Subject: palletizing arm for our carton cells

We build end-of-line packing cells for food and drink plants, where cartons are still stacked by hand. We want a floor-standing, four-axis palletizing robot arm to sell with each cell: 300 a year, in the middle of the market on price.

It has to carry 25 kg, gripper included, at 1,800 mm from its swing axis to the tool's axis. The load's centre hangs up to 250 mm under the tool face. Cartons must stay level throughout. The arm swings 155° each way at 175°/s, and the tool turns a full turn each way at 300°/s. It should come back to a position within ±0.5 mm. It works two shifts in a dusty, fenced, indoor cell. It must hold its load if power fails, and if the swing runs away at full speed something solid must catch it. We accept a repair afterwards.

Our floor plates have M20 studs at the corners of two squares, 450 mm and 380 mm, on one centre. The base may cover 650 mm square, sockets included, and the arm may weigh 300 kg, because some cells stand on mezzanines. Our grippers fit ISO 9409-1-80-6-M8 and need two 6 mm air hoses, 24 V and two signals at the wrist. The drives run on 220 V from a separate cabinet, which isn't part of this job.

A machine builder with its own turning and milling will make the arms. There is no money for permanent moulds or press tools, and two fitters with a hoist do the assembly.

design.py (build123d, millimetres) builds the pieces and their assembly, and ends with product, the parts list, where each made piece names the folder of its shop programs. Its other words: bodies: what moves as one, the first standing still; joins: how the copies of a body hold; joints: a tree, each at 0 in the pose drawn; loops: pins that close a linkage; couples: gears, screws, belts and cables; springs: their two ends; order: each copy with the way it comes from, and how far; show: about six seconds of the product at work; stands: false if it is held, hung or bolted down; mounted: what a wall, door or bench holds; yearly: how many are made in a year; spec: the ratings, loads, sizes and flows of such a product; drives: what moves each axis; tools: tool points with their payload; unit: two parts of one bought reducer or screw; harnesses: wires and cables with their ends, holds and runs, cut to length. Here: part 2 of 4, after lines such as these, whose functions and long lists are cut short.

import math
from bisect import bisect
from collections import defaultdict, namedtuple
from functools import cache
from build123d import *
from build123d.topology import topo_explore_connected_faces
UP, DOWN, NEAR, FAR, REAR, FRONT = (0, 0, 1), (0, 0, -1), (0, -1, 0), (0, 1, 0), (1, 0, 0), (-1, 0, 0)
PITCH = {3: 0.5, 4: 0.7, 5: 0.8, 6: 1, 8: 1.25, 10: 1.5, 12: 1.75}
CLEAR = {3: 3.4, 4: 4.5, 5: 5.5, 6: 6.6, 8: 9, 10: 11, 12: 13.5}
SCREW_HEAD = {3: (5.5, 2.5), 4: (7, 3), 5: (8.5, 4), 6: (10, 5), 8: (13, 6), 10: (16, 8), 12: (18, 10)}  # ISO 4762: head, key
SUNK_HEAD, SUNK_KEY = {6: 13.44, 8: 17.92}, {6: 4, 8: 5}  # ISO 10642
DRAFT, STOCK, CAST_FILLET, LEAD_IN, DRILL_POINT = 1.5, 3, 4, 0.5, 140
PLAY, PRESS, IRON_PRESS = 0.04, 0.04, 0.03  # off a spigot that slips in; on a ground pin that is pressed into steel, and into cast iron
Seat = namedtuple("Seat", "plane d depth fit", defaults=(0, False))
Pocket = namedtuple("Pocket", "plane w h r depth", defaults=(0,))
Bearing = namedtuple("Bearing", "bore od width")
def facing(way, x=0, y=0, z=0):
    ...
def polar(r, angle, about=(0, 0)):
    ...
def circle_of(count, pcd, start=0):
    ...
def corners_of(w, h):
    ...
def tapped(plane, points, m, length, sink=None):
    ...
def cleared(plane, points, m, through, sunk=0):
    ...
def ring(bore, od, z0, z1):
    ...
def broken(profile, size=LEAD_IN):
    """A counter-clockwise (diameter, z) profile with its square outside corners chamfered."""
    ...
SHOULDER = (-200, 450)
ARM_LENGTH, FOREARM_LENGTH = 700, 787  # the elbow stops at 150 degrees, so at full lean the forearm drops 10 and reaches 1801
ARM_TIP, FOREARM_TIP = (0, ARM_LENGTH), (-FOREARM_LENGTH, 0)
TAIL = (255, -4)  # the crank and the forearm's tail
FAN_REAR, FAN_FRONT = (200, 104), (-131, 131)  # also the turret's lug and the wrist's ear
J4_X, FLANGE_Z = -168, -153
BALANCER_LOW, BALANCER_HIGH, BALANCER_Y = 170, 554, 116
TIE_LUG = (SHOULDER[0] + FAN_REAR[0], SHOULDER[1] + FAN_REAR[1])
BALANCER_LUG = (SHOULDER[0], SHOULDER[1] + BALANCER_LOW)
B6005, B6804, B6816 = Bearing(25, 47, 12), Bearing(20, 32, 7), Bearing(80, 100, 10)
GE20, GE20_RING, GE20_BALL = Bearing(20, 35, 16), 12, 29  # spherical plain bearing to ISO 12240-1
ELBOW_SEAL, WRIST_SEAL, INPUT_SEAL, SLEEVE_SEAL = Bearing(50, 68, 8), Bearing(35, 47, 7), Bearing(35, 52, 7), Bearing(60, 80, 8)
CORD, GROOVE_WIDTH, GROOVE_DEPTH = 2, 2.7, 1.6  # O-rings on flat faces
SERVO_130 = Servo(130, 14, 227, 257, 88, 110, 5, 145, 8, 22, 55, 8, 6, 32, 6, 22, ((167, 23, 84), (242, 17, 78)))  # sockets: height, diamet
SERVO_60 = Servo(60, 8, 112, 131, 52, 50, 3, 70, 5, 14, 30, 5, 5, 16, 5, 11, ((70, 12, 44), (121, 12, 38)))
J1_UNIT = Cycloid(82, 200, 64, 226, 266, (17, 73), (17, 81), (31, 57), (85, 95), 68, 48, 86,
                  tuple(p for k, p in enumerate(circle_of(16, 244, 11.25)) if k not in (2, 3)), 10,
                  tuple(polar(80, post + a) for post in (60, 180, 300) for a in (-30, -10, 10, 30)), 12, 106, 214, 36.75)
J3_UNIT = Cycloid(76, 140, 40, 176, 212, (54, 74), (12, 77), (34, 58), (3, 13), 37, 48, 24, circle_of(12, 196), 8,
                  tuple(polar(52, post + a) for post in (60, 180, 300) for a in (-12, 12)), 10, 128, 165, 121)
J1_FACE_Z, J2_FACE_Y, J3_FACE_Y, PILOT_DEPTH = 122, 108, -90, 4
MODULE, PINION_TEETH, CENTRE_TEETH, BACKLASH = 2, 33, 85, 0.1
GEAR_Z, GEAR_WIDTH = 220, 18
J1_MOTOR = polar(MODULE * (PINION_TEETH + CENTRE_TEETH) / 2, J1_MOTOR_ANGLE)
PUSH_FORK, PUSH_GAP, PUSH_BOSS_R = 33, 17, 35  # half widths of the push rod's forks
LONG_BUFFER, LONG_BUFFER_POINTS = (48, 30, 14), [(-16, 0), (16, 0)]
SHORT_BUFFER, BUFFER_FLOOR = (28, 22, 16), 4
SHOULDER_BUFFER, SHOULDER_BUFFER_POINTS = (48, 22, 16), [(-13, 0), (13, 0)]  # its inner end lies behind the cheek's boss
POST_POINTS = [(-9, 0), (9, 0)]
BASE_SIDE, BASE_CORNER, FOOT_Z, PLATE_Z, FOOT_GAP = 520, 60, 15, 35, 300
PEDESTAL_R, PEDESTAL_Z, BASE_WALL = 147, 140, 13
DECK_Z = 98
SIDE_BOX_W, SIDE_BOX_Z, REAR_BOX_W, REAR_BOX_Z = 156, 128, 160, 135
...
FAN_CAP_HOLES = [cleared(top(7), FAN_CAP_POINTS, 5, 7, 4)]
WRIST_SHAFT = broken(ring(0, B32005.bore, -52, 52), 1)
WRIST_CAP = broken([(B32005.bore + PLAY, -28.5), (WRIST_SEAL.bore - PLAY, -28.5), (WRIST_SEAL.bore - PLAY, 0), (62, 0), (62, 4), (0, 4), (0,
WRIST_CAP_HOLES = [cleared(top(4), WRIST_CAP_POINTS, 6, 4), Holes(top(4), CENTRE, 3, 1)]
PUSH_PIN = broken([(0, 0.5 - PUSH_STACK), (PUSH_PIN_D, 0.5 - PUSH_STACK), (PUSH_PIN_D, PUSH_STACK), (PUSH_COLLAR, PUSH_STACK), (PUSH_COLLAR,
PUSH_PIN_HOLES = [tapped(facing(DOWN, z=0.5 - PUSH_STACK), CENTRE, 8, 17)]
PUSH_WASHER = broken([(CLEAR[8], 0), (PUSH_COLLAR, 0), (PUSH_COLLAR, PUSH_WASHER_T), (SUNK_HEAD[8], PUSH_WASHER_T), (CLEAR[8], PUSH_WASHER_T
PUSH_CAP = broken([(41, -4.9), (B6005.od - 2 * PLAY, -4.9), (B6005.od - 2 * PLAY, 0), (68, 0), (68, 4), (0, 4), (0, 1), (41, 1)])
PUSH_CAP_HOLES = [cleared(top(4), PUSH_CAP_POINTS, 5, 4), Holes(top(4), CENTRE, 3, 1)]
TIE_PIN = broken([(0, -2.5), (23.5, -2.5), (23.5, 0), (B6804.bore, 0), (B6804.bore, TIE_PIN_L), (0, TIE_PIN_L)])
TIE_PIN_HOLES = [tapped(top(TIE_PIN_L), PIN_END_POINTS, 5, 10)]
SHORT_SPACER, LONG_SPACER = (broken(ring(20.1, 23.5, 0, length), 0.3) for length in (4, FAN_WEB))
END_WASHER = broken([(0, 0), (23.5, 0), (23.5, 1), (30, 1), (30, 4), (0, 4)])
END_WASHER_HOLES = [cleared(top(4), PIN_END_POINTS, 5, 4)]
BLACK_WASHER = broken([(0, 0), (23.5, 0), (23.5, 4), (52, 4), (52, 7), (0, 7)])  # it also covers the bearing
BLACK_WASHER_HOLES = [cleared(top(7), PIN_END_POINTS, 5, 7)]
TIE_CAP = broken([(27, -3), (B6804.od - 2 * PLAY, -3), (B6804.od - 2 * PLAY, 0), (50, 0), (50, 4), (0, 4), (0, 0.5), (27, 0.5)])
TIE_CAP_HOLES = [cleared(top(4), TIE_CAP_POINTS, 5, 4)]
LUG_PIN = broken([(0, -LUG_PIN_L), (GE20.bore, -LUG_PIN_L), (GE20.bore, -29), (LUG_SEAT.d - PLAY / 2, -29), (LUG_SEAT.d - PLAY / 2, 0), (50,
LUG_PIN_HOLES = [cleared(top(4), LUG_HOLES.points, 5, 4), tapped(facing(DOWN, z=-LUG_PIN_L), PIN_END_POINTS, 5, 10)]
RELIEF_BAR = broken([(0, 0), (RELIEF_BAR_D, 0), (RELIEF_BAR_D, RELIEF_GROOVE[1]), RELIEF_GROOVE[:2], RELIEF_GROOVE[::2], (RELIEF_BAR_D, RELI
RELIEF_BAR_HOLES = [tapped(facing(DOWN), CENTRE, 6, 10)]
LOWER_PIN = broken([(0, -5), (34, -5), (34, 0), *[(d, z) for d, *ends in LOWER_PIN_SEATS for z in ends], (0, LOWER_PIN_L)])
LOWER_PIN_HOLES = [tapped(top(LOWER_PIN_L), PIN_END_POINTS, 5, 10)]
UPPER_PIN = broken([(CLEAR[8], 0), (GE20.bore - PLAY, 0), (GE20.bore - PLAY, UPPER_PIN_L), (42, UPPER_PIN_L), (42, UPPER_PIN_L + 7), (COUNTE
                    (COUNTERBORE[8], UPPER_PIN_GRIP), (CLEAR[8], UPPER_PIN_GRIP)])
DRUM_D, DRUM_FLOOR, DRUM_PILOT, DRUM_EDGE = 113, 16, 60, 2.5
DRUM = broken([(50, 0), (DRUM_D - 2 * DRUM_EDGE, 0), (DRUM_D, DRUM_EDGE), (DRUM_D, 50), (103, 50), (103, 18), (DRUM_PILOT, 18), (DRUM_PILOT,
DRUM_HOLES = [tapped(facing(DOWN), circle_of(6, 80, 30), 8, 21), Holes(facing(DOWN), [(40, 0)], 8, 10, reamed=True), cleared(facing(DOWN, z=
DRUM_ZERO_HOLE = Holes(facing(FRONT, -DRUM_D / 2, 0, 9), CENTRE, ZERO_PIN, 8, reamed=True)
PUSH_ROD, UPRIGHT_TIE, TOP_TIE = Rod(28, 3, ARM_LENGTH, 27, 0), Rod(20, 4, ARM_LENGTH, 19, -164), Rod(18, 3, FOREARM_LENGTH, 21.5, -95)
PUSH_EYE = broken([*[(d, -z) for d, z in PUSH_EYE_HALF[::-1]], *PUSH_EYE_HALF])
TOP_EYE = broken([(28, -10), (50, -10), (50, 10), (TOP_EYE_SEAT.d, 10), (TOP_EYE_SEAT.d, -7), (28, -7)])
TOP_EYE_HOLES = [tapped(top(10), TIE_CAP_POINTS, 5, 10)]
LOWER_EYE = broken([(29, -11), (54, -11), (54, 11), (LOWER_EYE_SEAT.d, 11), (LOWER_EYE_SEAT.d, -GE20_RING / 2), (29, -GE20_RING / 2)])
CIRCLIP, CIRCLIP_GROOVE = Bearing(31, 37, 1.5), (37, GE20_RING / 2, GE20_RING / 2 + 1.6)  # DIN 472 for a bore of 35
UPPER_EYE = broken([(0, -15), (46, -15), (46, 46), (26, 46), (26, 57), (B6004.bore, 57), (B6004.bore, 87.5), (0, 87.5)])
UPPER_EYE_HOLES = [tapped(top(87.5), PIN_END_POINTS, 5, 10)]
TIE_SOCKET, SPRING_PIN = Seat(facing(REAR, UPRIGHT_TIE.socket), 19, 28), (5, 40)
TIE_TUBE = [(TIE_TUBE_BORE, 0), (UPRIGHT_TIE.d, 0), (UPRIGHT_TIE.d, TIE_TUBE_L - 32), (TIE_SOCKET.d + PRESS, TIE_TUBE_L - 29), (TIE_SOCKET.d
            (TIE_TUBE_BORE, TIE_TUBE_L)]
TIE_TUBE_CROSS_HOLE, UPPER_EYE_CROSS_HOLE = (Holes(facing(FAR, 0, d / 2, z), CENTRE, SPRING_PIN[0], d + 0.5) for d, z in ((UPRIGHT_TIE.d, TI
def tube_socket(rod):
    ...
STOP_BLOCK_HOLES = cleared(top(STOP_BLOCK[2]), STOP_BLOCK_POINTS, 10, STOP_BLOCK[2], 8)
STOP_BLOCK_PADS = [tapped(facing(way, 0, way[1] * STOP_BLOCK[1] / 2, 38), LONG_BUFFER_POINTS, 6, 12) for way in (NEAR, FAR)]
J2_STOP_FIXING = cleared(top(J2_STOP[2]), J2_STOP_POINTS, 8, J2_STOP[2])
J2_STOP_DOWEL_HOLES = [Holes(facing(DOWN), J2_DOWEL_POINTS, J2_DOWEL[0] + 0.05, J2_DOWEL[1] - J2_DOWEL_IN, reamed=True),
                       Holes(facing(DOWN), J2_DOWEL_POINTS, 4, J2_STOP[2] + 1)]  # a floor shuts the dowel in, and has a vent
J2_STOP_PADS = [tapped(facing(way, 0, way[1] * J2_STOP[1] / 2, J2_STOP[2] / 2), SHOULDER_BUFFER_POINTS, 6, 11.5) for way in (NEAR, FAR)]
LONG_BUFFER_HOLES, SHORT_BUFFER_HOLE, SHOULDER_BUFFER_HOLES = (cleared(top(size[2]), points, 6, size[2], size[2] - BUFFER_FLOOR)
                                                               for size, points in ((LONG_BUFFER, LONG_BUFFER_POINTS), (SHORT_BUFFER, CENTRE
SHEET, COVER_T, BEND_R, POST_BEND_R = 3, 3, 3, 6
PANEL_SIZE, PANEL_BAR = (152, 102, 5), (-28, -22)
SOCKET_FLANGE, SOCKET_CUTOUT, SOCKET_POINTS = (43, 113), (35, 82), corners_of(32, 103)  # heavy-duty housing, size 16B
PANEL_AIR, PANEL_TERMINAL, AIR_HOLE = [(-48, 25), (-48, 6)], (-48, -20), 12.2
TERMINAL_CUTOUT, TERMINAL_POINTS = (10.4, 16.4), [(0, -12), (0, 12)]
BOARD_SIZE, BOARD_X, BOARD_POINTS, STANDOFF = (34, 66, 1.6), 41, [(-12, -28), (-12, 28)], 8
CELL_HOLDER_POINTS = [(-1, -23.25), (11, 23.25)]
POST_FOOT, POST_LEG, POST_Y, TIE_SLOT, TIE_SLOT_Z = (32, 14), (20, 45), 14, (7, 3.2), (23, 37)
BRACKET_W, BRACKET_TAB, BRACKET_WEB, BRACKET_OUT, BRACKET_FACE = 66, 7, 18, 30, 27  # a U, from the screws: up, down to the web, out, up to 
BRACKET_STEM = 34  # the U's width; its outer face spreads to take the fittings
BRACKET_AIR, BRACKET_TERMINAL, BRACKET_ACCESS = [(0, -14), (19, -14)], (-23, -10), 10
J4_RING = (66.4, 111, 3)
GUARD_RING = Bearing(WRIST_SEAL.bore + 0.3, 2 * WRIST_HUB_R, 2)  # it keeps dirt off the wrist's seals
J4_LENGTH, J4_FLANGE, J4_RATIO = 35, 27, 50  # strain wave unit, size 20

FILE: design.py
# ======== Features that the pieces share

def outline(corners):
    """A face within (u, v, radius) corners; a radius shrinks where its sides are too short for it."""
    points = [Vector(c[0], c[1]) for c in corners]
    count = len(points)
    ways = [((points[k - 1] - p).normalized(), (points[(k + 1) % count] - p).normalized()) for k, p in enumerate(points)]
    halves = [math.radians(a.get_angle(b)) / 2 for a, b in ways]
    wanted = [c[2] / math.tan(h) for c, h in zip(corners, halves)]
    room = [0.96 * (points[k] - points[k - 1]).length / max(wanted[k] + wanted[k - 1], 1e-6) for k in range(count)]
    arcs = []
    for k, (p, (a, b), h) in enumerate(zip(points, ways, halves)):
        t = wanted[k] * min(1, room[k], room[(k + 1) % count])
        arcs.append((p + a * t, p + (a + b).normalized() * t * (1 - math.sin(h)) / math.cos(h), p + b * t))
    with BuildSketch() as sketch:
        with BuildLine():
            for k, arc in enumerate(arcs):
                Line(arcs[k - 1][2], arc[0])
                if corners[k][2]:
                    ThreePointArc(*arc)
        make_face()
    return sketch.face()


def disc(r, at=(0, 0)):
    return Pos(*at) * Face(Wire.make_circle(r))


def oblong(w, h, r, at=(0, 0)):
    return outline([(at[0] + x, at[1] + y, r) for x, y in corners_of(w, h)])


def raised(face, plane, start, end, edge, draft):
    with BuildPart() as boss:
        way = plane.z_dir * math.copysign(1, end - start)
        sketch = plane.offset(start) * face
        extrude(sketch if sketch.normal_at().dot(way) > 0 else -sketch, abs(end - start), taper=draft)
        if edge:
            fillet(boss.faces().sort_by(Axis(plane.origin, way))[-1].edges(), edge)
    return boss.part


def sideways(face, y0, y1, edge=0, draft=DRAFT):
    """An (x, z) face drawn from y0 to y1 with draft; its far edge is rounded."""
    return raised(face, Plane.XZ, -y0, -y1, edge, draft)


def upright(face, z0, z1, edge=0, draft=DRAFT):
    return raised(face, Plane.XY, z0, z1, edge, draft)


def across(face, y0, y1, edge=0):
    """An (x, z) face drawn both ways from the parting at y = 0."""
    return sideways(face, 0, y0, edge) + sideways(face, 0, y1, edge)


def blend(casting, shape, r=CAST_FILLET):
    """Joins a shape to the casting that is being built, and fillets the inside corners where the two meet."""
    add(shape)
    fillet([e for e in casting.edges(Select.NEW) if len(topo_explore_connected_faces(e)) == 2 and e.is_interior], r)


def row_at(rows, s):
    """The row at s, on curves through the given rows that never overshoot them."""
    rates = [[(v - u) / (b[0] - a[0]) for u, v in zip(a, b)] for a, b in zip(rows, rows[1:])]
    slopes = [rates[0], *([2 * p * q / (p + q) if p * q > 0 else 0 for p, q in zip(a, b)] for a, b in zip(rates, rates[1:])), rates[-1]]
    k = min(max(bisect([r[0] for r in rows], s) - 1, 0), len(rows) - 2)
    h = rows[k + 1][0] - rows[k][0]
    t = (s - rows[k][0]) / h
    return [(1 + 2 * t) * (1 - t) ** 2 * a + t * (1 - t) ** 2 * h * p + t * t * (3 - 2 * t) * b + t * t * (t - 1) * h * q for a, b, p, q in zip(rows[k], rows[k + 1], slopes[k], slopes[k + 1])]


def beam(rows, along, edge, wall=0, span=None, count=22):
    """A link lofted through round-edged sections that are drafted from y = 0; with wall, the room inside it."""
    start, end = span or (rows[0][0], rows[-1][0])
    sections = []
    for k in range(count):
        s, u0, u1, y0, y1 = row_at(rows, start + (end - start) * k / (count - 1))
        u0, u1, y0, y1 = u0 + wall, u1 - wall, y0 + wall, y1 - wall
        a, b = (abs(y) * math.tan(math.radians(DRAFT)) for y in (y0, y1))
        face = outline([(u0, 0, 0), (u0 + a, y0, edge), (u1 - a, y0, edge), (u1, 0, 0), (u1 - b, y1, edge), (u0 + b, y1, edge)])
        plane = Plane.XY.offset(s) if along == UP else Plane((s, 0, 0), x_dir=UP, z_dir=FRONT)
        sections.append(plane * face.outer_wire())
    return Solid.make_loft(sections)


def revolved(profile):
    with BuildPart() as body:
        with BuildSketch(Plane.XZ):
            Polygon(*[(d / 2, z) for d, z in profile], align=None)
        revolve(axis=Axis.Z)
    return body.part


def spots(holes):
    return [holes.plane.location * Pos(*p) for p in holes.points]


def drill_size(holes):
    return round(holes.d - PITCH[holes.d] + 0.01, 1) if holes.thread else holes.d - 0.3 if holes.reamed else holes.d


def drill(*patterns):
    """Drills, taps, reams and counterbores the piece that is being built."""
    tools = []
    for h in patterns:
        core, depth = drill_size(h), h.depth + h.reamed
        steps = [*([h.sink] if h.sink else []), *([(h.d, h.thread or h.depth)] if core < h.d else []), (core, depth)]
        profile, z = [(0, 1)], 1
        for d, down in steps:
            profile += [(d, z), (d, -down)]
            z = -down
        tool = revolved([*profile, (0, z - core / 2 / math.tan(math.radians(DRILL_POINT / 2)))])
        tools += [at * tool for at in spots(h)]
    if tools:
        add(tools, mode=Mode.SUBTRACT)


def mill(*recesses):
    """Faces, bores and pockets the piece that is being built; a fitting bore gets a lead-in."""
    tools, over = [], STOCK + 2
    for r in recesses:
        if isinstance(r, Pocket):
            tool = upright(oblong(r.w, r.h, r.r), -r.depth, over, draft=0)
        elif r.fit:
            tool = revolved([(0, -r.depth), (r.d, -r.depth), (r.d, -LEAD_IN), (r.d + 2 * LEAD_IN, 0), (r.d + 2 * LEAD_IN, over), (0, over)])
        else:
            tool = revolved(ring(0, r.d, -r.depth, over))
        tools.append(r.plane.location * tool)
    add(tools, mode=Mode.SUBTRACT)


# ======== Castings: each has a skin (with its machining stock), the rooms that cores leave, and its machining

@cache
def base_skin():
    half = BASE_SIDE / 2
    plate = oblong(BASE_SIDE, BASE_SIDE, BASE_CORNER)
    foot = outline([(FOOT_GAP / 2, FOOT_GAP / 2, 30), (half, FOOT_GAP / 2, 3), (half, half, BASE_CORNER), (FOOT_GAP / 2, half, 3)])
    with BuildPart() as base:
        add(upright(plate, FOOT_Z, PLATE_Z, 3))
        add(upright(disc(PEDESTAL_R), FOOT_Z, PEDESTAL_Z, 2))
        fillet([e for e in base.edges().filter_by(GeomType.CIRCLE) if abs(e.center().Z - PLATE_Z) < 0.1 and e.radius > 100], 6)
        blend(base, upright(oblong(SIDE_BOX_W, BASE_SIDE + 1, 9), FOOT_Z, SIDE_BOX_Z, 6))
        blend(base, upright(oblong(half + STOCK + 2, REAR_BOX_W, 8, ((half + STOCK + 2) / 2 - 0.5, 0)), FOOT_Z, REAR_BOX_Z, 4))
        blend(base, upright(oblong(60, 84, 5, (STOP_X, 0)), REAR_BOX_Z - 1, STOP_Z + STOCK))
        add(upright(disc(9, J1_ZERO), REAR_BOX_Z - 1, PEDESTAL_Z, 2))
        for turn in (0, 90, 180, 270):
            add(Rot(0, 0, turn) * upright(foot, FOOT_Z, -STOCK))
            with BuildSketch(Plane.XZ.rotated((0, 0, turn + 45))):
                with BuildLine():
                    ThreePointArc(*RIB_EDGE)
                    Polyline(RIB_EDGE[2], (RIB_EDGE[0][0], RIB_EDGE[2][1]), RIB_EDGE[0])
                make_face()
            rib = extrude(amount=RIB_T, both=True, mode=Mode.PRIVATE)
            blend(base, rib & Rot(0, 0, turn + 45) * upright(oblong(BASE_SIDE, RIB_T + 2, 0), PLATE_Z - 2, PEDESTAL_Z))
        add(upright(disc(BASE_WELL.d / 2 - STOCK), PEDESTAL_Z + 1, J1_FACE_Z + PILOT_DEPTH + STOCK, 3), mode=Mode.SUBTRACT)
    return base.part


@cache
def base_room():
    """The hollow underside and the cables' way through the deck"""
    half = BASE_SIDE / 2
    with BuildPart() as room:
        boxes = upright(oblong(SIDE_BOX_W - 2 * BASE_WALL, BASE_SIDE - 2 * BASE_WALL, 10), FOOT_Z - 1, SIDE_BOX_Z - 12, 5)
        boxes += upright(oblong(half - 10, REAR_BOX_W - 2 * BASE_WALL, 10, (half / 2 - 5, 0)), FOOT_Z - 1, REAR_BOX_Z - 18, 5)
        add(boxes - upright(disc(PEDESTAL_R), PEDESTAL_Z, DECK_Z + 2))
        add(upright(disc(PEDESTAL_R - BASE_WALL), FOOT_Z - 1, DECK_Z + 2, 6))
        add(upright(disc(BASE_DECK_FACE.d / 2 - 3), DECK_Z + 3, DECK_Z - STOCK), mode=Mode.SUBTRACT)
        add(upright(disc(BASE_BORE.d / 2 - STOCK), DECK_Z - 5, PEDESTAL_Z + 15))
    return room.part


@cache
def make_base():
    with BuildPart() as base:
        add(base_skin())
        add(base_room(), mode=Mode.SUBTRACT)
        mill(*BASE_SOLES, BASE_DECK_FACE, BASE_WELL, BASE_PILOT, BASE_SUMP, BASE_SEAL_SEAT, BASE_BORE, BASE_STOP_FACE, BASE_STOP_SLOT, PANEL_FACE, PANEL_WINDOW)
        drill(ANCHOR_HOLES, FLOOR_PIN_HOLES, BASE_DECK_HOLES, BASE_STOP_HOLES, PANEL_HOLES, BASE_EARTH, BASE_COVER_HOLES, BASE_DRAIN_WELL, BASE_DRAIN, BASE_ZERO_HOLE)
    return base.part


@cache
def turret_skin():
    with BuildPart() as turret:
        revolve(Plane.XZ * outline([(0, DISC_Z - STOCK, 0), (DISC_R, DISC_Z - STOCK, 0), (DISC_R, DISC_TOP, 4), *DOME]), Axis.Z)
        blend(turret, upright(disc(NECK_R, J1_MOTOR), PAD_Z - 1, DISC_Z + 5, 8, 0), 2.5)
        blend(turret, upright(oblong(SERVO_130.frame, SERVO_130.frame, 6, J1_MOTOR), PAD_Z + STOCK, PAD_Z - PAD_T, 2, 0))
        blend(turret, sideways(outline(TURRET_FLOOR), -CHEEK_IN - 2, CHEEK_IN + 2, draft=0))
        over_floor = sideways(outline(OVER_FLOOR), -CHEEK_IN, CHEEK_IN, draft=0)
        blend(turret, upright(oblong(*STOP_BOSS), CHEEK_FOOT, STOP_BOSS_TOP, 6, 0) & over_floor, STOP_BOSS_BLEND)
        blend(turret, upright(outline(STOP_NOSE), DOME_Z, STOP_PIN_Z, draft=0) - over_floor, 3)
        cheek = sideways(outline(NEAR_CHEEK), -CHEEK_IN, -CHEEK_OUT)
        cheek -= [sideways(outline(window), -CHEEK_OUT - 1, -CHEEK_IN + 1) for window in CHEEK_WINDOWS]
        add(cheek.fillet(3, cheek.faces().sort_by(Axis.Y)[0].edges()))
        blend(turret, sideways(disc(NEAR_BOSS_R + 1, SHOULDER), -CHEEK_IN + 10, NEAR_BOSS_Y - STOCK))
        blend(turret, sideways(outline(POINTER), -CHEEK_IN, POINTER_HOLE.plane.origin.Y, 2))
        add(sideways(disc(27, TIE_LUG), -CHEEK_IN + 2, LUG_BACK.plane.origin.Y - STOCK))
        add(sideways(outline(FAR_CHEEK), CHEEK_IN, CHEEK_OUT, 3))
        add(sideways(outline(FAR_PANEL), CHEEK_OUT + 1, CHEEK_OUT - 3, 2), mode=Mode.SUBTRACT)
        blend(turret, sideways(disc(FAR_BOSS_R, SHOULDER), CHEEK_IN, FAR_BOSS_Y + STOCK))
        add(sideways(disc(17, BALANCER_LUG), CHEEK_OUT - 3, CHEEK_OUT + STOCK))
        add(sideways(disc(FAR_INNER_R, SHOULDER), CHEEK_IN, CHEEK_IN - FAR_INNER_STEP, 1))
        add(sideways(Pos(0, 4) * outline(FAR_PANEL), CHEEK_IN - 1, CHEEK_IN + FAR_INNER_STEP, 1.5), mode=Mode.SUBTRACT)
        for side, end in ((-1, 9), (1, 2)):
            cove = outline([(side * (CHEEK_IN + y), DISC_TOP + z, r) for y, z, r in CHEEK_COVE])
            extrude(Plane.YZ.offset(end) * cove, end - TURRET_FLOOR[0][0], dir=FRONT)
        loft([Plane.XZ.offset(-y) * disc(r, at) for y, r, at in LIP_FLARE])
        lug = Pos(*SHOULDER) * Rot(0, 0, FINGER_ANGLE + J3_STOP_AT) * oblong(*J3_LUG, 4, (J3_STOP_R, J3_LUG[1] / 2 - 0.5))
        blend(turret, sideways(lug, -CHEEK_IN - 1, J3_LUG_Y, 2), 2)
        add([raised(oblong(35, 38, 5, (4.5, 0)), plane, J2_STOP_Y - CHEEK_IN - 1, STOCK, 0, DRAFT) for plane in J2_STOP_PLANES])
        for bore, seat, side in ((J3_BORE, J3_FLANGE_SEAT, -1), (J2_BORE, J2_FLANGE_SEAT, 1)):
            mouth = seat.plane.origin.Y + side * (STOCK + 2)
            add(sideways(disc(seat.d / 2 - STOCK, SHOULDER), mouth, bore.plane.origin.Y + side * STOCK), mode=Mode.SUBTRACT)
            add(sideways(disc(bore.d / 2 - STOCK, SHOULDER), mouth, side * 110), mode=Mode.SUBTRACT)
    return turret.part


@cache
def turret_room():
    """The grease room round the centre gear, and the neck over the pinion"""
    with BuildPart() as room:
        for r, z in GEAR_ROOM:
            add(upright(disc(r), DISC_Z - 20, z, 3, 0))
        add(upright(disc(TURRET_SLEEVE_BORE.d / 2 - STOCK), DISC_Z, PAD_Z - 40, draft=0))
        add(upright(disc(NECK_BORE.d / 2, J1_MOTOR), PAD_Z + 20, PAD_Z - NECK_BORE.depth, draft=0))
    return room.part


@cache
def make_turret():
    with BuildPart() as turret:
        add(turret_skin())
        add(turret_room(), mode=Mode.SUBTRACT)
        mill(TURRET_SOLE, TURRET_PILOT, TURRET_RELIEF, TURRET_BEARING_SEAT, TURRET_BEARING_RELIEF, TURRET_SLEEVE_BORE, STOP_PIN_SLOT, STOP_PIN_SEAT, SLEEVE_FACE, SLEEVE_MOUTH, PAD_FACE, PAD_PILOT)
        mill(J3_BOSS_FACE, J3_FLANGE_SEAT, J3_BORE, J2_BOSS_FACE, J2_FLANGE_SEAT, J2_BORE, LUG_FACE, LUG_BACK, LUG_SEAT, BALANCER_LUG_FACE, *J2_STOP_FACES)
        drill(TURRET_RING_HOLES, TURRET_ZERO_HOLE, STOP_PIN_HOLE, SLEEVE_HOLES, PAD_HOLES, J3_RING_HOLES, J2_RING_HOLES, LUG_HOLES)
        drill(BALANCER_LUG_HOLE, POINTER_HOLE, *J2_STOP_HOLES, *J2_DOWEL_HOLES, RIM_PLUG, NECK_PLUG, *TURRET_POSTS)
    return turret.part


@cache
def lower_arm_skin():
    with BuildPart() as arm:
        add(beam(ARM_ROWS, UP, ARM_EDGE))
        blend(arm, across(disc(FOOT_R + 1), FOOT_NEAR - STOCK, FOOT_FAR + STOCK))
        add(across(disc(ELBOW_R + 1, ARM_TIP), -ARM_FORK, ARM_FORK + STOCK))
        blend(arm, sideways(disc(25, (0, BALANCER_HIGH)), 50, BALANCER_FACE.plane.origin.Y + STOCK))
        blend(arm, sideways(outline(ARM_STOP), 60, ARM_STOP_Y, 2))
        add(sideways(disc(8, (0, ARM_LENGTH + ELBOW_ZERO_R)), 0, FORK_ZERO_HOLE.plane.origin.Y))
        blend(arm, sideways(oblong(20, 20, 3, (0, ZERO_PIN_R)), -48, ARM_ZERO_HOLE.plane.origin.Y))
        add(raised(oblong(52, 34, 3), ARM_BUFFER_HOLES.plane, -5, 0, 0, 0))
    return arm.part


def diamonds():
    return [Pos(DIAMOND_X, DIAMOND_Z + k * DIAMOND_PITCH) * outline(DIAMOND) for k in range(4)]


@cache
def lower_arm_room():
    with BuildPart() as room:
        add(beam(ARM_ROWS, UP, 6, ARM_WALL, (78, ARM_SLOT_Z + 20), 16))
        add(across(disc(FOOT_ROOM_R), FOOT_NEAR + 22, CLAMP_FACE.plane.origin.Y - 2, 5))
        add(sideways(disc(75), 0, FOOT_NEAR - 35))
        add(across(outline(ARM_THROAT), -38, 84, 4))
        add(across(outline(ARM_WINDOW), -38, 72, 4))
        add(across(outline(FOOT_WINDOW), -26, 66, 4))
        add(across(oblong(190, 190, 8, (0, ARM_SLOT_Z + 95)), -ARM_GAP, ARM_GAP, 4))
        add(sideways(outline(ARM_LEDGE), -ARM_FORK, ARM_FORK, draft=0), mode=Mode.SUBTRACT)
        for diamond in diamonds():
            add(sideways(diamond, -25, -65))
    return room.part

@cache
def make_lower_arm():
    with BuildPart() as arm:
        add(lower_arm_skin())
        add(lower_arm_room(), mode=Mode.SUBTRACT)
        mill(ARM_STOP_RELIEF, FOOT_FAR_FACE, FOOT_PILOT, FOOT_BORE, *FOOT_RING_SEATS, CLAMP_FACE, FOOT_NEAR_FACE, *ARM_FORK_FACES, *ARM_FORK_BORES, BALANCER_FACE, BALANCER_SEAT)
        add(CLAMP_FACE.plane.location * revolved([(0, -CLAMP_LEAD_IN), (FOOT_BORE.d, -CLAMP_LEAD_IN), (FOOT_BORE.d + 2 * CLAMP_LEAD_IN, 0), (0, 0)]), mode=Mode.SUBTRACT)
        drill(FOOT_HOLES, ARM_FORK_HOLES, NEAR_FLANGE_HOLES, BALANCER_THREAD, ARM_ZERO_HOLE, FORK_ZERO_HOLE, ARM_BUFFER_HOLES, LEDGE_BUFFER_HOLES, ARM_POST, ARM_EARTH)
    return arm.part


@cache
def forearm_skin():
    with BuildPart() as arm:
        add(beam(FOREARM_ROWS, REAR, FOREARM_EDGE, count=32))
        add(across(disc(ELBOW_R), -ELBOW_HUB - STOCK, ELBOW_HUB + STOCK))
        add(across(disc(WRIST_HUB_R, FOREARM_TIP), -WRIST_HUB - STOCK, WRIST_HUB + STOCK))
        blend(arm, across(disc(PUSH_BOSS_R + 0.5, TAIL), -PUSH_FORK - STOCK, PUSH_FORK + STOCK))
        blend(arm, sideways(disc(25, GROMMET_AT), 42, GROMMET_FACE.plane.origin.Y + STOCK), 2)
        add(sideways(oblong(OUTLET[0] + 8, OUTLET[1] + 8, 7, OUTLET_AT), 34, 40, 1))
    return arm.part


@cache
def forearm_room():
    """The cables' way from under the tail, over the elbow's hub, to the square outlet"""
    with BuildPart() as room:
        add(beam(FOREARM_ROWS, REAR, 5, FOREARM_WALL, (50 - FOREARM_LENGTH, 180), 26))
        add(across(outline(CABLE_MOUTH), -14, 14, 4))
        add(Plane.XZ.location * revolved([(0, -60), (86, -60), (86, -15), (ELBOW_WAIST, -11), (ELBOW_WAIST, 11), (86, 15), (86, 60), (0, 60)]), mode=Mode.SUBTRACT)
        add(across(oblong(32, 44, 5, (TIE_SLOT_AT[0], TIE_SLOT_AT[1] - 11)), -4, 4) - sideways(oblong(16, 8, 3, TIE_SLOT_AT), -5, 5, draft=0), mode=Mode.SUBTRACT)
        add(sideways(disc(9, OUTLET_AT), -35, FOREARM_EARTH.plane.origin.Y), mode=Mode.SUBTRACT)
        add(sideways(disc(GROMMET_BORE.d / 2 - 2, GROMMET_AT), 20, 75))
        add(sideways(oblong(*OUTLET, 5, OUTLET_AT), 15, 65))
    return room.part


@cache
def hub_cores():
    return [across(disc(bore.d / 2 - STOCK + 0.5, at), -half - 25, half + 25) for bore, at, half in ((ELBOW_BORE, (0, 0), ELBOW_HUB), (WRIST_BORE, FOREARM_TIP, WRIST_HUB))]


@cache
def tail_slot():
    return across(outline([(176, -60, 4), (310, -60, 4), (310, 60, 4), (218, 60, 4), (210, -10, 30)]), -PUSH_GAP, PUSH_GAP)


@cache
def make_forearm():
    with BuildPart() as arm:
        add(forearm_skin())
        add([forearm_room(), tail_slot(), *hub_cores()], mode=Mode.SUBTRACT)
        mill(*ELBOW_HUB_FACES, *ELBOW_SEATS, *ELBOW_RELIEFS, ELBOW_BORE, *WRIST_HUB_FACES, *WRIST_SEATS, WRIST_BORE, *PUSH_FACES, PUSH_BORE)
        mill(GROMMET_FACE, GROMMET_BORE, OUTLET_FACE)
        drill(*PUSH_HOLES, OUTLET_HOLES, FOREARM_ZERO_HOLE, FOREARM_EARTH)
    return arm.part


@cache
def crank_skin():
    with BuildPart() as crank:
        add(sideways(outline(CRANK_SIDE), -100, 40, draft=0))
        add(upright(outline(CRANK_PLAN), -100, 100, draft=0), mode=Mode.INTERSECT)
        fillet([e for e in crank.edges() if abs(e.tangent_at(0.5).Y) < 0.999 and abs(e.tangent_at(0.5).Z) < 0.999], 2.5)
        blend(crank, sideways(disc(CRANK_HUB_R), CRANK_FAR + STOCK, CRANK_NEAR - STOCK))
        blend(crank, sideways(Rot(0, 0, FINGER_ANGLE) * outline(FINGER), CRANK_FAR + STOCK, FINGER_Y, 2) - sideways(disc(FINGER_ROOM_R), FINGER_Y - 1, J3_FACE_Y, CAST_FILLET))
        add(across(outline(HORN_RIB), -HORN_RIB_Y, HORN_RIB_Y, 1.5))
        blend(crank, across(disc(PUSH_BOSS_R + 0.5, TAIL), -PUSH_FORK - STOCK, PUSH_FORK + STOCK))
        add(sideways(outline(CRANK_SLOT), -PUSH_GAP, PUSH_GAP, draft=0), mode=Mode.SUBTRACT)
    return crank.part


@cache
def make_crank():
    with BuildPart() as crank:
        add(crank_skin())
        mill(*CRANK_FACES, FINGER_BACK, CRANK_PILOT, *PUSH_FACES, PUSH_BORE)
        drill(CRANK_HOLES, *PUSH_HOLES, CRANK_BUFFER_HOLE, FINGER_HOLES)
    return crank.part


@cache
def fan_skin():
    with BuildPart() as fan:
        add(sideways(outline(FAN_OUTLINE), FAN_IN, FAN_OUT))
        add(sideways(outline(FAN_WINDOW), FAN_OUT - 1, FAN_IN + 1), mode=Mode.SUBTRACT)
        fillet(fan.faces().sort_by(Axis.Y)[0].edges(), 1.5)
        blend(fan, sideways(disc(FAN_HUB_R + 1), FAN_IN, FAN_HUB_Y - STOCK), 2.5)
        add(sideways(disc(29, FAN_REAR), FAN_IN, FAN_HUB_Y - STOCK))
        add(sideways(disc(29, FAN_REAR), FAN_IN, FAN_IN + 1))
        blend(fan, sideways(disc(25, FAN_FRONT), FAN_IN, FAN_OUT - STOCK), 2.5)
        add(sideways(disc(25, FAN_FRONT), FAN_IN, PIN_BOSS_Y + STOCK))
    return fan.part


@cache
def make_fan():
    with BuildPart() as fan:
        add(fan_skin())
        mill(FAN_HUB_FACE, FAN_SEAT, FAN_BORE, FAN_REAR_FACE, *FAN_REAR_SEATS, FAN_REAR_BORE, *PIN_BOSS_FACES)
        drill(FAN_HOLES, PIN_BOSS_HOLE)
    return fan.part


@cache
def wrist_skin():
    with BuildPart() as wrist:
        add(sideways(outline(WRIST_NEAR), -WRIST_GAP, -WRIST_CHEEK))
        add(sideways(outline(WRIST_WINDOW), -WRIST_CHEEK - 1, -WRIST_GAP + 1), mode=Mode.SUBTRACT)
        fillet(wrist.faces().sort_by(Axis.Y)[0].edges(), 3)
        add(upright(oblong(100, 200, 0, (J4_X - 50, 0)) - disc(CUP_R, (J4_X, 0)), CUP_SOLE, 100, draft=0), mode=Mode.SUBTRACT)  # the cheek's front wraps round the cup
        blend(wrist, sideways(outline(EAR_LUG), -WRIST_GAP - 1, EAR_LUG_Y, draft=0), 2)
        add(sideways(outline(WRIST_FAR), WRIST_GAP, WRIST_CHEEK, 3))
        add(sideways(outline(WRIST_WEB), -WRIST_GAP - 2, WRIST_GAP + 2, draft=0))
        add(upright(disc(CUP_R, (J4_X, 0)), CUP_SOLE + 6, CUP_TOP, 4, 0))
        add(upright(disc(CUP_R - 2, (J4_X, 0)), CUP_SOLE - STOCK, CUP_SOLE + 7, draft=0))
        add(upright(oblong(68, 68, 8, (J4_X, 0)), CUP_TOP + 1, J4_MOTOR_Z + STOCK), mode=Mode.SUBTRACT)
        for side in (-1, 1):
            blend(wrist, sideways(disc(33), side * (WRIST_CHEEK - 1), side * (WRIST_FORK + STOCK)))
        blend(wrist, sideways(disc(26, FAN_FRONT), 1 - WRIST_CHEEK, -70, 3))
        blend(wrist, sideways(disc(21, FAN_FRONT), -69, FAN_OUT - STOCK))
    return wrist.part


@cache
def make_wrist():
    with BuildPart() as wrist:
        add(wrist_skin())
        mill(*WRIST_FORK_FACES, *WRIST_FORK_BORES, PIN_BOSS_FACES[0], EAR_RECESS, CUP_FACE, CUP_PILOT, CUP_BORE, J4_MOTOR_FACE)
        drill(*WRIST_FORK_HOLES, PIN_BOSS_HOLE, EAR_BUFFER_HOLE, CUP_HOLES, CUP_ZERO_HOLE, J4_MOTOR_HOLES, TOOL_BRACKET_HOLES, WRIST_POST, WRIST_EARTH)
    return wrist.part


@cache
def j2_motor_plate_skin():
    with BuildPart() as plate:
        add(upright(disc(J2_PLATE_D / 2), -STOCK, J2_PLATE_T, 2))
        add(upright(oblong(J2_PEDESTAL_W, J2_PEDESTAL_W, 16), 0, J2_PEDESTAL + STOCK))
        fillet(plate.faces().filter_by(Plane.XY).sort_by(Axis.Z)[1].inner_wires()[0].edges(), 8)
    return plate.part


def j2_motor_plate_room():
    return upright(disc(55), -STOCK, J2_PEDESTAL - 22, 8)


@cache
def make_j2_motor_plate():
    with BuildPart() as plate:
        add(j2_motor_plate_skin())
        add(j2_motor_plate_room(), mode=Mode.SUBTRACT)
        mill(J2_PLATE_SOLE, J2_PLATE_SPIGOT, J2_CHANNEL, J2_PLATE_TOP, *J2_PLATE_SEATS)
        drill(*J2_PLATE_HOLES, J2_VENT)
    return plate.part


# ======== Turned pieces

def turned(profile, holes=(), recesses=()):
    with BuildPart() as piece:
        with BuildSketch(Plane.XZ):
            Polygon(*[(d / 2, z) for d, z in profile], align=None)
        revolve(axis=Axis.Z)
        mill(*recesses)
        drill(*holes)
    return piece.part


def gear_face(teeth):
    """Involute teeth of 20 degrees, one of them on +x."""
    pitch, angle = MODULE * teeth / 2, math.radians(20)
    base, root, tip = pitch * math.cos(angle), pitch - 1.25 * MODULE, pitch + MODULE
    involute = lambda a: math.tan(a) - a
    half = lambda r: math.degrees((math.pi * MODULE / 2 - BACKLASH) / (2 * pitch) + involute(angle) - involute(math.acos(min(base / r, 1))))
    radii = [root + (tip - root) * k / 5 for k in range(6)]
    with BuildSketch() as sketch:
        with BuildLine():
            for k in range(teeth):
                at = 360 * k / teeth
                Spline(*[polar(r, at - half(r)) for r in radii])
                ThreePointArc(polar(tip, at - half(tip)), polar(tip + 0.05, at), polar(tip, at + half(tip)))
                Spline(*[polar(r, at + half(r)) for r in radii[::-1]])
                Line(polar(root, at + half(root)), polar(root, at + 360 / teeth - half(root)))
        make_face()
    return sketch.face()


def keyway_reach(servo):
    return servo.shaft / 2 + servo.key / 2 - 0.2  # DIN 6885


def keyway(servo):
    with Locations((0, 0, -servo.shaft_l - 1)):
        Box(keyway_reach(servo), servo.key, servo.shaft_l, align=(Align.MIN, Align.CENTER, Align.MIN), mode=Mode.SUBTRACT)


@cache
def make_j1_pinion():
    with BuildPart() as pinion:
        add(revolved(PINION))
        gaps = Plane.XY.offset(PINION_END) * (disc(PINION_OD) - gear_face(PINION_TEETH))
        extrude(gaps, PINION_TOP - PINION_END, dir=UP, mode=Mode.SUBTRACT)
        keyway(SERVO_130)
    return pinion.part


@cache
def make_j3_motor_plate():
    return turned(J3_PLATE, J3_PLATE_HOLES, J3_CHANNELS)


@cache
def make_cable_sleeve():
    with BuildPart() as sleeve:
        add(turned(CABLE_SLEEVE, CABLE_SLEEVE_HOLES))
        add(revolved(ring(SLEEVE_GROOVE[0], SLEEVE_FLANGE[0], *SLEEVE_GROOVE[1:])), mode=Mode.SUBTRACT)
    return sleeve.part


@cache
def make_pinion_washer():
    return turned(PINION_WASHER)


@cache
def make_stop_pin():
    return turned(STOP_PIN, [STOP_PIN_THREAD])


@cache
def make_clamp_disc():
    return turned(CLAMP_DISC, CLAMP_DISC_HOLES)


@cache
def make_elbow_shaft():
    return turned(ELBOW_SHAFT, ELBOW_SHAFT_HOLES)


@cache
def make_elbow_sleeve():
    with BuildPart() as sleeve:
        add(turned(ELBOW_SLEEVE))
        with Locations(*spots(ELBOW_SLEEVE_HOLES)):
            CounterSinkHole(ELBOW_SLEEVE_HOLES.d / 2, SUNK_HEAD[6] / 2, NEAR_FLANGE_T, 90)
    return sleeve.part


@cache
def make_elbow_spacer():
    return turned(ELBOW_SPACER)


@cache
def make_fan_cap():
    return turned(FAN_CAP, FAN_CAP_HOLES)


@cache
def make_wrist_shaft():
    return turned(WRIST_SHAFT)


@cache
def make_wrist_cap():
    return turned(WRIST_CAP, WRIST_CAP_HOLES)


@cache
def make_push_pin():
    return turned(PUSH_PIN, PUSH_PIN_HOLES)


@cache
def make_push_washer():
    return turned(PUSH_WASHER)


@cache
def make_push_cap():
    return turned(PUSH_CAP, PUSH_CAP_HOLES)


@cache
def make_tie_pin():
    return turned(TIE_PIN, TIE_PIN_HOLES)


@cache
def make_short_spacer():
    return turned(SHORT_SPACER)


@cache
def make_long_spacer():
    return turned(LONG_SPACER)


@cache
def make_end_washer():
    return turned(END_WASHER, END_WASHER_HOLES)


@cache
def make_black_end_washer():
    return turned(BLACK_WASHER, BLACK_WASHER_HOLES)


@cache
def make_tie_cap():
    return turned(TIE_CAP, TIE_CAP_HOLES)


@cache
def make_lug_pin():
    return turned(LUG_PIN, LUG_PIN_HOLES)


@cache
def make_relief_bar():
    return turned(RELIEF_BAR, RELIEF_BAR_HOLES)


@cache
def make_lower_balancer_pin():
    return turned(LOWER_PIN, LOWER_PIN_HOLES)


@cache
def make_upper_balancer_pin():
    return turned(UPPER_PIN)


@cache
def make_output_drum():
    return turned(DRUM, [*DRUM_HOLES, DRUM_ZERO_HOLE])


@cache
def make_push_rod_eye():
    return turned(PUSH_EYE, recesses=[tube_socket(PUSH_ROD)])


@cache
def make_top_tie_eye():
    return turned(TOP_EYE, TOP_EYE_HOLES, recesses=[tube_socket(TOP_TIE)])


@cache
def make_lower_tie_eye():
    with BuildPart() as eye:
        add(turned(LOWER_EYE, recesses=[tube_socket(UPRIGHT_TIE)]))
        add(revolved(ring(0, *CIRCLIP_GROOVE)), mode=Mode.SUBTRACT)
    return eye.part


@cache
def make_upper_tie_eye():
    return turned(UPPER_EYE, [*UPPER_EYE_HOLES, UPPER_EYE_CROSS_HOLE], [tube_socket(UPRIGHT_TIE), TIE_SOCKET])


# ======== Tubes, blocks and sheet

def tube_length(rod):
    return rod.centres - 2 * rod.socket


def tube(rod):
    with BuildPart() as piece:
        with BuildSketch():
            Circle(rod.d / 2)
            Circle(rod.d / 2 - rod.wall, mode=Mode.SUBTRACT)
        extrude(amount=tube_length(rod))
    return piece.part


@cache
def make_push_rod_tube():
    return tube(PUSH_ROD)


@cache
def make_upright_tie_tube():
    return turned(TIE_TUBE, [TIE_TUBE_CROSS_HOLE])


@cache
def make_top_tie_tube():
    return tube(TOP_TIE)


BLOCK_CORNER = 2


def block(size, *holes):
    with BuildPart() as piece:
        with BuildSketch():
            RectangleRounded(*size[:2], BLOCK_CORNER)
        extrude(amount=size[2])
        drill(*holes)
    return piece.part


@cache
def make_j1_stop_block():
    return block(STOP_BLOCK, STOP_BLOCK_HOLES, *STOP_BLOCK_PADS)


@cache
def make_j2_stop_block():
    return block(J2_STOP, J2_STOP_FIXING, *J2_STOP_DOWEL_HOLES, *J2_STOP_PADS)


@cache
def make_long_buffer():
    return block(LONG_BUFFER, LONG_BUFFER_HOLES)


@cache
def make_short_buffer():
    return block(SHORT_BUFFER, SHORT_BUFFER_HOLE)


@cache
def make_shoulder_buffer():
    return block(SHOULDER_BUFFER, SHOULDER_BUFFER_HOLES)


def about(centre, points):
    return [(centre[0] + x, centre[1] + y) for x, y in points]


PANEL_STANDOFFS = about((BOARD_X, 0), BOARD_POINTS)

PANEL_THREADS = [tapped(top(PANEL_SIZE[2]), SOCKET_POINTS, 4, 7), tapped(top(PANEL_SIZE[2]), about(PANEL_TERMINAL, TERMINAL_POINTS) + PANEL_STANDOFFS, 3, 6.5)]
BRACKET_THREADS = tapped(top(BRACKET_OUT), about(BRACKET_TERMINAL, TERMINAL_POINTS), 3, 4.5)


def panel_face():
    with BuildSketch() as sketch:
        RectangleRounded(*PANEL_SIZE[:2], 4)
        RectangleRounded(*SOCKET_FLANGE, 4)
        Rectangle(*SOCKET_CUTOUT, mode=Mode.SUBTRACT)
        with Locations(*PANEL_POINTS):
            Circle(CLEAR[5] / 2, mode=Mode.SUBTRACT)
        with Locations(PANEL_BAR):
            Circle(CLEAR[6] / 2, mode=Mode.SUBTRACT)
        with Locations(*PANEL_AIR):
            Circle(AIR_HOLE / 2, mode=Mode.SUBTRACT)
        with Locations(PANEL_TERMINAL):
            Rectangle(*TERMINAL_CUTOUT, mode=Mode.SUBTRACT)
    return sketch.face()


@cache
def make_connector_plate():
    with BuildPart() as plate:
        extrude(panel_face(), PANEL_SIZE[2])
        drill(*PANEL_THREADS)
    return plate.part


def base_cover_face():
    with BuildSketch() as sketch:
        add(outline([*BASE_COVER_HALF, *[(x, -y, r) for x, y, r in BASE_COVER_HALF[::-1]]]))
        with Locations(*BASE_COVER_HOLES.points):
            Circle(CLEAR[5] / 2, mode=Mode.SUBTRACT)
    return sketch.face()


@cache
def make_base_cover():
    with BuildPart() as cover:
        extrude(base_cover_face(), COVER_T, dir=UP)
    return cover.part


@cache
def make_cable_post():
    outside = POST_Y + SHEET
    with BuildPart() as post:
        section = outline([(0, 0, 0), (outside, 0, POST_BEND_R + SHEET), (outside, POST_LEG[1], 0), (POST_Y, POST_LEG[1], 0), (POST_Y, SHEET, POST_BEND_R), (0, SHEET, 0)])
        extrude(Plane.YZ * section, POST_LEG[0] / 2, both=True)
        fillet(post.edges().filter_by(Axis.Y).group_by(Axis.Z)[-1], 3)
        with BuildSketch(Plane.XZ):
            with Locations(*[(0, z) for z in TIE_SLOT_Z]):
                SlotOverall(*TIE_SLOT)
        extrude(amount=-outside, mode=Mode.SUBTRACT)
        with BuildSketch():
            RectangleRounded(*POST_FOOT, 3)
        extrude(amount=SHEET)
        with Locations(*POST_POINTS):
            Hole(CLEAR[4] / 2)
    return post.part


@cache
def make_tool_bracket():
    inner, outer = BRACKET_WEB - SHEET, BEND_R + SHEET
    with BuildPart() as bracket:
        section = outline([(-BRACKET_TAB, 0, 0), (BRACKET_WEB, 0, outer), (BRACKET_WEB, BRACKET_OUT, outer), (-BRACKET_FACE, BRACKET_OUT, 0),
                           (-BRACKET_FACE, BRACKET_OUT - SHEET, 0), (inner, BRACKET_OUT - SHEET, BEND_R), (inner, SHEET, BEND_R), (-BRACKET_TAB, SHEET, 0)])
        extrude(Plane.YZ * section, BRACKET_STEM / 2, both=True)
        with BuildSketch(top(BRACKET_OUT)):
            with Locations((0, -BRACKET_FACE)):
                RectangleRounded(BRACKET_W, BRACKET_FACE + BRACKET_TAB, 2, align=(Align.CENTER, Align.MIN))
        extrude(amount=-SHEET)
        with BuildSketch():
            with Locations(*TOOL_BRACKET_HOLES.points):
                Circle(CLEAR[5] / 2)
        extrude(amount=BRACKET_OUT, mode=Mode.SUBTRACT)
        with BuildSketch(top(BRACKET_OUT)):
            with Locations(*TOOL_BRACKET_HOLES.points):
                Circle(BRACKET_ACCESS / 2)
            with Locations(*BRACKET_AIR):
                Circle(AIR_HOLE / 2)
            with Locations(BRACKET_TERMINAL):
                Rectangle(*TERMINAL_CUTOUT)
        extrude(amount=-SHEET, mode=Mode.SUBTRACT)
        drill(BRACKET_THREADS)
    return bracket.part


@cache
def make_wrist_ring():
    with BuildPart() as spacer:
        with BuildSketch():
            Circle(J4_RING[1] / 2)
            Circle(J4_RING[0] / 2, mode=Mode.SUBTRACT)
            with Locations(*J4_RING_POINTS):
                Circle(CLEAR[5] / 2, mode=Mode.SUBTRACT)
        extrude(amount=J4_RING[2])
    return spacer.part


@cache
def make_wrist_guard_ring():
    with BuildPart() as guard:
        with BuildSketch():
            Circle(GUARD_RING.od / 2)
            Circle(GUARD_RING.bore / 2, mode=Mode.SUBTRACT)
        extrude(amount=GUARD_RING.width)
    return guard.part


@cache
def make_battery_board():
    with BuildPart() as board:
        with BuildSketch():
            Rectangle(*BOARD_SIZE[:2])
            with Locations(*BOARD_POINTS):
                Circle(1.6, mode=Mode.SUBTRACT)
            with Locations(*CELL_HOLDER_POINTS):
                Circle(1.3, mode=Mode.SUBTRACT)
        extrude(amount=BOARD_SIZE[2])
    return board.part


# ======== Bought parts

def hex_socket(z, flats, depth):
    extrude(Plane.XY.offset(z) * outline([(*p, 0) for p in circle_of(6, flats / math.cos(math.pi / 6))]), depth, dir=DOWN, mode=Mode.SUBTRACT)


def hexagon(flats, z0, z1):
    add(upright(outline([(*p, 0) for p in circle_of(6, flats / math.cos(math.pi / 6))]), z0, z1, draft=0))


@cache
def make_screw(m, length):
    head, key = SCREW_HEAD[m]
    tip = min(0.12 * m, 0.6)
    with BuildPart() as screw:
        add(revolved([(0, -length), (m - 2 * tip, -length), (m, tip - length), (m, 0), (head, 0), (head, 0.9 * m), (0.9 * head, m), (0, m)]))
        hex_socket(m, key, 0.55 * m)
    return screw.part


@cache
def make_countersunk_screw(m, length):
    with BuildPart() as screw:
        add(revolved([(0, -length), (0.8 * m, -length), (m, 0.1 * m - length), (m, (m - SUNK_HEAD[m]) / 2), (SUNK_HEAD[m], 0), (0, 0)]))
        hex_socket(0, SUNK_KEY[m], 3 * m / 8)
    return screw.part


@cache
def make_dowel():
    (d, length), lead = J2_DOWEL, 2.5
    with BuildPart() as pin:
        with Locations((0, 0, lead)):
            Cylinder(d / 2, length - lead, align=(Align.CENTER, Align.CENTER, Align.MIN))
        fillet(pin.edges().sort_by(Axis.Z)[-1], 0.08 * d)
        Cone(d / 2 - lead * math.tan(math.radians(15)), d / 2, lead, align=(Align.CENTER, Align.CENTER, Align.MIN))
    return pin.part


@cache
def make_spring_pin():
    (d, length), wall, slot = SPRING_PIN, 1, 0.6
    with BuildPart() as pin:
        with Locations((0, 0, -length / 2)):
            Cylinder(d / 2, length)
            chamfer(pin.edges().filter_by(GeomType.CIRCLE), 1, wall / 2)
            Cylinder(d / 2 - wall, length, mode=Mode.SUBTRACT)
        with Locations((0, -d / 2, -length / 2)):
            Box(slot, d, length, mode=Mode.SUBTRACT)
    return pin.part


@cache
def make_plug(m):
    with BuildPart() as plug:
        add(revolved(broken([(0, -7), (m, -7), (m, 0), (m + 4, 0), (m + 4, 3), (0, 3)])))
        hex_socket(3, m / 2, 4)
    return plug.part


def shoulder_of(b):
    return b.bore + 0.318 * (b.od - b.bore)


@cache
def make_inner_ring(b):
    return revolved(ring(b.bore, shoulder_of(b), 0, b.width))


@cache
def make_outer_ring(b):
    gap, lip = shoulder_of(b) + 0.08, b.od - 0.3 * (b.od - b.bore)
    return revolved([(gap, 0.3), (lip, 0.3), (lip, 0), (b.od, 0), (b.od, b.width), (lip, b.width), (lip, b.width - 0.3), (gap, b.width - 0.3)])


def ball_row(b, play=0):
    return Solid.make_torus((b.bore + b.od) / 4, 0.14 * (b.od - b.bore) + play, top(b.width / 2))


@cache
def make_grooved_inner_ring(b):
    return make_inner_ring(b) - ball_row(b, PLAY)


@cache
def make_outer_ring_with_balls(b):
    return make_outer_ring(b) + ball_row(b)


@cache
def make_spherical_inner_ring():
    with BuildPart() as ball:
        add(revolved(ring(GE20.bore, GE20.od, -GE20.width / 2, GE20.width / 2)))
        Sphere(GE20_BALL / 2, mode=Mode.INTERSECT)
    return ball.part


@cache
def make_spherical_outer_ring():
    with BuildPart() as shell:
        add(revolved(ring(GE20.bore, GE20.od, -GE20_RING / 2, GE20_RING / 2)))
        Sphere(GE20_BALL / 2 + PLAY, mode=Mode.SUBTRACT)
    return shell.part


@cache
def make_flat_ring(size):
    return revolved(ring(size.bore, size.od, 0, size.width))


def raceway(b, z):
    return b.od - 0.42 * (b.od - b.bore) + 0.5 * z


@cache
def make_cup(b):
    return revolved([(raceway(b, 0), 0), (b.od, 0), (b.od, 0.76 * b.width), (raceway(b, 0.76 * b.width), 0.76 * b.width)])


@cache
def make_cone(b):
    rib, high = (b.bore + b.od) / 2, 0.85 * b.width
    return revolved([(b.bore, 0), (rib - 4, 0), (rib - 4, 1), (raceway(b, 1) - 0.08, 1), (raceway(b, high) - 0.08, high), (rib, high), (rib, b.width), (b.bore, b.width)])


@cache
def make_lip_seal(s):
    return revolved([(s.bore + 3, 0), (s.od, 0), (s.od, s.width), (s.od - 3, s.width), (s.od - 3, 2), (s.bore + 5, 2), (s.bore + 4, s.width - 1), (s.bore, s.width - 2)])


@cache
def make_o_ring(bore):
    with BuildPart() as o_ring:
        Torus((bore + CORD) / 2, CORD / 2)
    return o_ring.part


@cache
def make_lock_nut():
    with BuildPart() as nut:
        add(revolved([(B6005.bore, 0), (32, 0), (38, 2), (38, 7), (32, 7), (32, 9.5), (30, 10.5), (B6005.bore, 10.5)]))
        with PolarLocations(19, 4):
            Box(4, 5, 16, mode=Mode.SUBTRACT)
    return nut.part


def o_ring_groove(bore, z, way):
    middle = bore + CORD
    add(revolved(ring(middle - GROOVE_WIDTH, middle + GROOVE_WIDTH, *sorted((z, z + way * GROOVE_DEPTH)))), mode=Mode.SUBTRACT)


ECCENTRIC, CRANKSHAFT_D, CAM_D, RING_PINS = 1.3, 20, 26, 40  # inside the cycloidal reducers


def main_bearing(u):
    return Bearing(u.carrier - 14, u.carrier + 14, 12)


def carrier_posts(u, grow):
    inner, outer = u.crank_r - 4 - grow, u.carrier / 2 - 11 + grow
    post = outline([(inner, -8 - grow, 2), (outer - 5, -22 - grow, 3), (outer + 2, 0, 40), (outer - 5, 22 + grow, 3), (inner, 8 + grow, 2)])
    return [Rot(0, 0, turn) * post for turn in (60, 180, 300)]


@cache
def make_reducer_case(u):
    (z0, z1), (f0, f1), (d0, d1), b, spigot = u.case_ends, u.flange, u.discs, main_bearing(u), u.case - PLAY
    front = [(spigot, z0), (spigot, f0)] if z0 < f0 else []
    with BuildPart() as case:
        add(revolved(broken([(u.carrier + 0.2, z0), *front, (u.flange_d, f0), (u.flange_d, f1), (spigot, f1), (spigot, z1), (u.carrier + 4, z1), (u.carrier + 4, d1 + b.width), (b.od, d1 + b.width),
                             (b.od, d1), (u.carrier + 8, d1), (u.carrier + 8, d0), (b.od, d0), (b.od, d0 - b.width), (u.carrier + 0.2, d0 - b.width)])))
        with BuildSketch(Plane.XY.offset(d0 + 1)):
            with PolarLocations(u.carrier / 2 + 4, RING_PINS):
                Circle(3)
        extrude(amount=d1 - d0 - 2)
        o_ring_groove(u.case_o_ring, z1, -1)
        drill(cleared(top(f1), u.ring_points, u.ring_screw, f1 - f0))
    return case.part


@cache
def make_reducer_carrier(u):
    (d0, d1), b, d = u.discs, main_bearing(u), u.carrier - PLAY
    with BuildPart() as carrier:
        add(revolved(broken([(u.bore, 0), (d, 0), (d, d0 - b.width), (b.bore, d0 - b.width), (b.bore, d0), (u.bore, d0)])))
        add(revolved(broken([(u.bore, d1), (b.bore, d1), (b.bore, d1 + b.width), (d, d1 + b.width), (d, u.length), (u.bore, u.length)])))
        add([upright(post, d0, d1, draft=0) for post in carrier_posts(u, 0)])
        for at in circle_of(3, 2 * u.crank_r):
            add(upright(disc(CRANKSHAFT_D / 2, at), 14, u.length, draft=0), mode=Mode.SUBTRACT)
            if u != J1_UNIT:
                add(upright(disc(u.planet / 2 + 1, at), 0, 14, draft=0), mode=Mode.SUBTRACT)
        o_ring_groove(u.o_ring, 0, 1)
        if u == J1_UNIT:
            mill(Seat(top(u.length), B6816.od, B6816.width), Seat(top(u.length), 93, B6816.width + 1))
        drill(cleared(top(u.length), u.out_points, u.out_screw, u.length, 11) if u == J3_UNIT else tapped(facing(DOWN), u.out_points, u.out_screw, 20))
    return carrier.part


@cache
def make_cycloid_disc(u):
    with BuildPart() as wheel:
        with BuildSketch():
            with Locations((0, ECCENTRIC)):
                Circle(u.carrier / 2 - 0.5)
                Circle(u.bore / 2 + 2, mode=Mode.SUBTRACT)
                with PolarLocations(u.carrier / 2 + 1, RING_PINS - 1):
                    Circle(4, mode=Mode.SUBTRACT)
                with PolarLocations(u.crank_r, 3):
                    Circle(CAM_D / 2, mode=Mode.SUBTRACT)
            add(carrier_posts(u, 2), mode=Mode.SUBTRACT)
        extrude(amount=(u.discs[1] - u.discs[0]) / 2 - 1)
    return wheel.part


@cache
def make_crankshaft(u):
    middle = sum(u.discs) / 2
    with BuildPart() as shaft:
        add(revolved(ring(0, CRANKSHAFT_D, min(u.gears[0], 14), max(u.gears[1], u.length - 2))))
        add(revolved(ring(0, u.planet, *u.gears)))
        for side, end in zip((-1, 1), u.discs):
            add(upright(disc(CAM_D / 2, (0, side * ECCENTRIC)), middle, end - side, draft=0))
    return shaft.part


@cache
def make_centre_gear():
    u, z = J1_UNIT, GEAR_Z - J1_FACE_Z
    upper = z + GEAR_WIDTH + 1
    with BuildPart() as gear:
        extrude(Plane.XY.offset(z) * (gear_face(CENTRE_TEETH) - disc(40)), GEAR_WIDTH, dir=UP)
        add(revolved([(66, u.length - B6816.width), (B6816.bore, u.length - B6816.width), (B6816.bore, u.length), (u.sun, u.length), (u.sun, upper), (B6816.bore, upper),
                      (B6816.bore, upper + B6816.width), (66, upper + B6816.width)]))
    return gear.part


INPUT_SCREW_Z = -64


@cache
def make_input_gear(u, plate):
    """Measured from the motor's face, which stands on a plate of that height."""
    end, s = u.gears[0] - u.flange[1] - plate, SERVO_130
    with BuildPart() as gear:
        add(revolved(broken([(11, end), (u.sun, end), (u.sun, end + 12), (u.sun - 4, end + 12), (u.sun - 4, -62), (INPUT_SEAL.bore, -62), (INPUT_SEAL.bore, -s.collar), (s.shaft, -s.collar),
                             (s.shaft, PINION_STEP), (CLEAR[6], PINION_STEP), (CLEAR[6], INPUT_SCREW_Z), (11, INPUT_SCREW_Z)])))
        keyway(s)
    return gear.part


# Crossed rollers, 16.7 kN dynamic. 25 kg hanging 250 under the tool face tilt them with 153 N m in J1's fastest swing; the unit allows 187
J4_ROLLERS, J4_ROLLERS_Z = Bearing(50, 80, 13), 10


@cache
def make_strain_wave_case():
    low, high, gap = J4_LENGTH - J4_FLANGE, J4_ROLLERS_Z + J4_ROLLERS.width, DRUM_PILOT + 0.2
    return turned(broken([(gap, low), (100, low), (100, J4_LENGTH), (CUP_PILOT.d - PLAY, J4_LENGTH), (CUP_PILOT.d - PLAY, 42), (51.1, 42), (51.1, 26), (gap, 26), (gap, high),
                          (J4_ROLLERS.od, high), (J4_ROLLERS.od, J4_ROLLERS_Z), (gap, J4_ROLLERS_Z)]), [cleared(top(J4_LENGTH), J4_RING_POINTS, 5, J4_FLANGE)])


@cache
def make_strain_wave_output():
    high = J4_ROLLERS_Z + J4_ROLLERS.width
    return turned([(0, 0), (DRUM_PILOT - PLAY, 0), (DRUM_PILOT - PLAY, J4_ROLLERS_Z), (J4_ROLLERS.bore, J4_ROLLERS_Z), (J4_ROLLERS.bore, high), (55, high), (55, high + 1), (51, high + 1),
                   (51, 35), (49.4, 35), (49.4, high + 1), (40, high + 1), (40, 17), (0, 17)], [tapped(facing(DOWN), J4_OUT_POINTS, 5, 9)])


@cache
def make_wave_generator():
    s = SERVO_60
    with BuildPart() as generator:
        add(revolved([(CLEAR[5], -34), (49.3, -34), (49.3, -25), (26, -25), (26, -s.collar), (s.shaft, -s.collar), (s.shaft, -s.shaft_l - 1), (CLEAR[5], -s.shaft_l - 1)]))
        keyway(s)
    return generator.part


def servo_rooms(s):
    """Heights of the stator, the brake and the encoder, and the bore that holds the first two"""
    return (round(0.14 * s.body), round(0.64 * s.body)), (round(0.72 * s.body), round(0.88 * s.body)), (s.body, s.cap - 5), round(0.84 * s.frame)
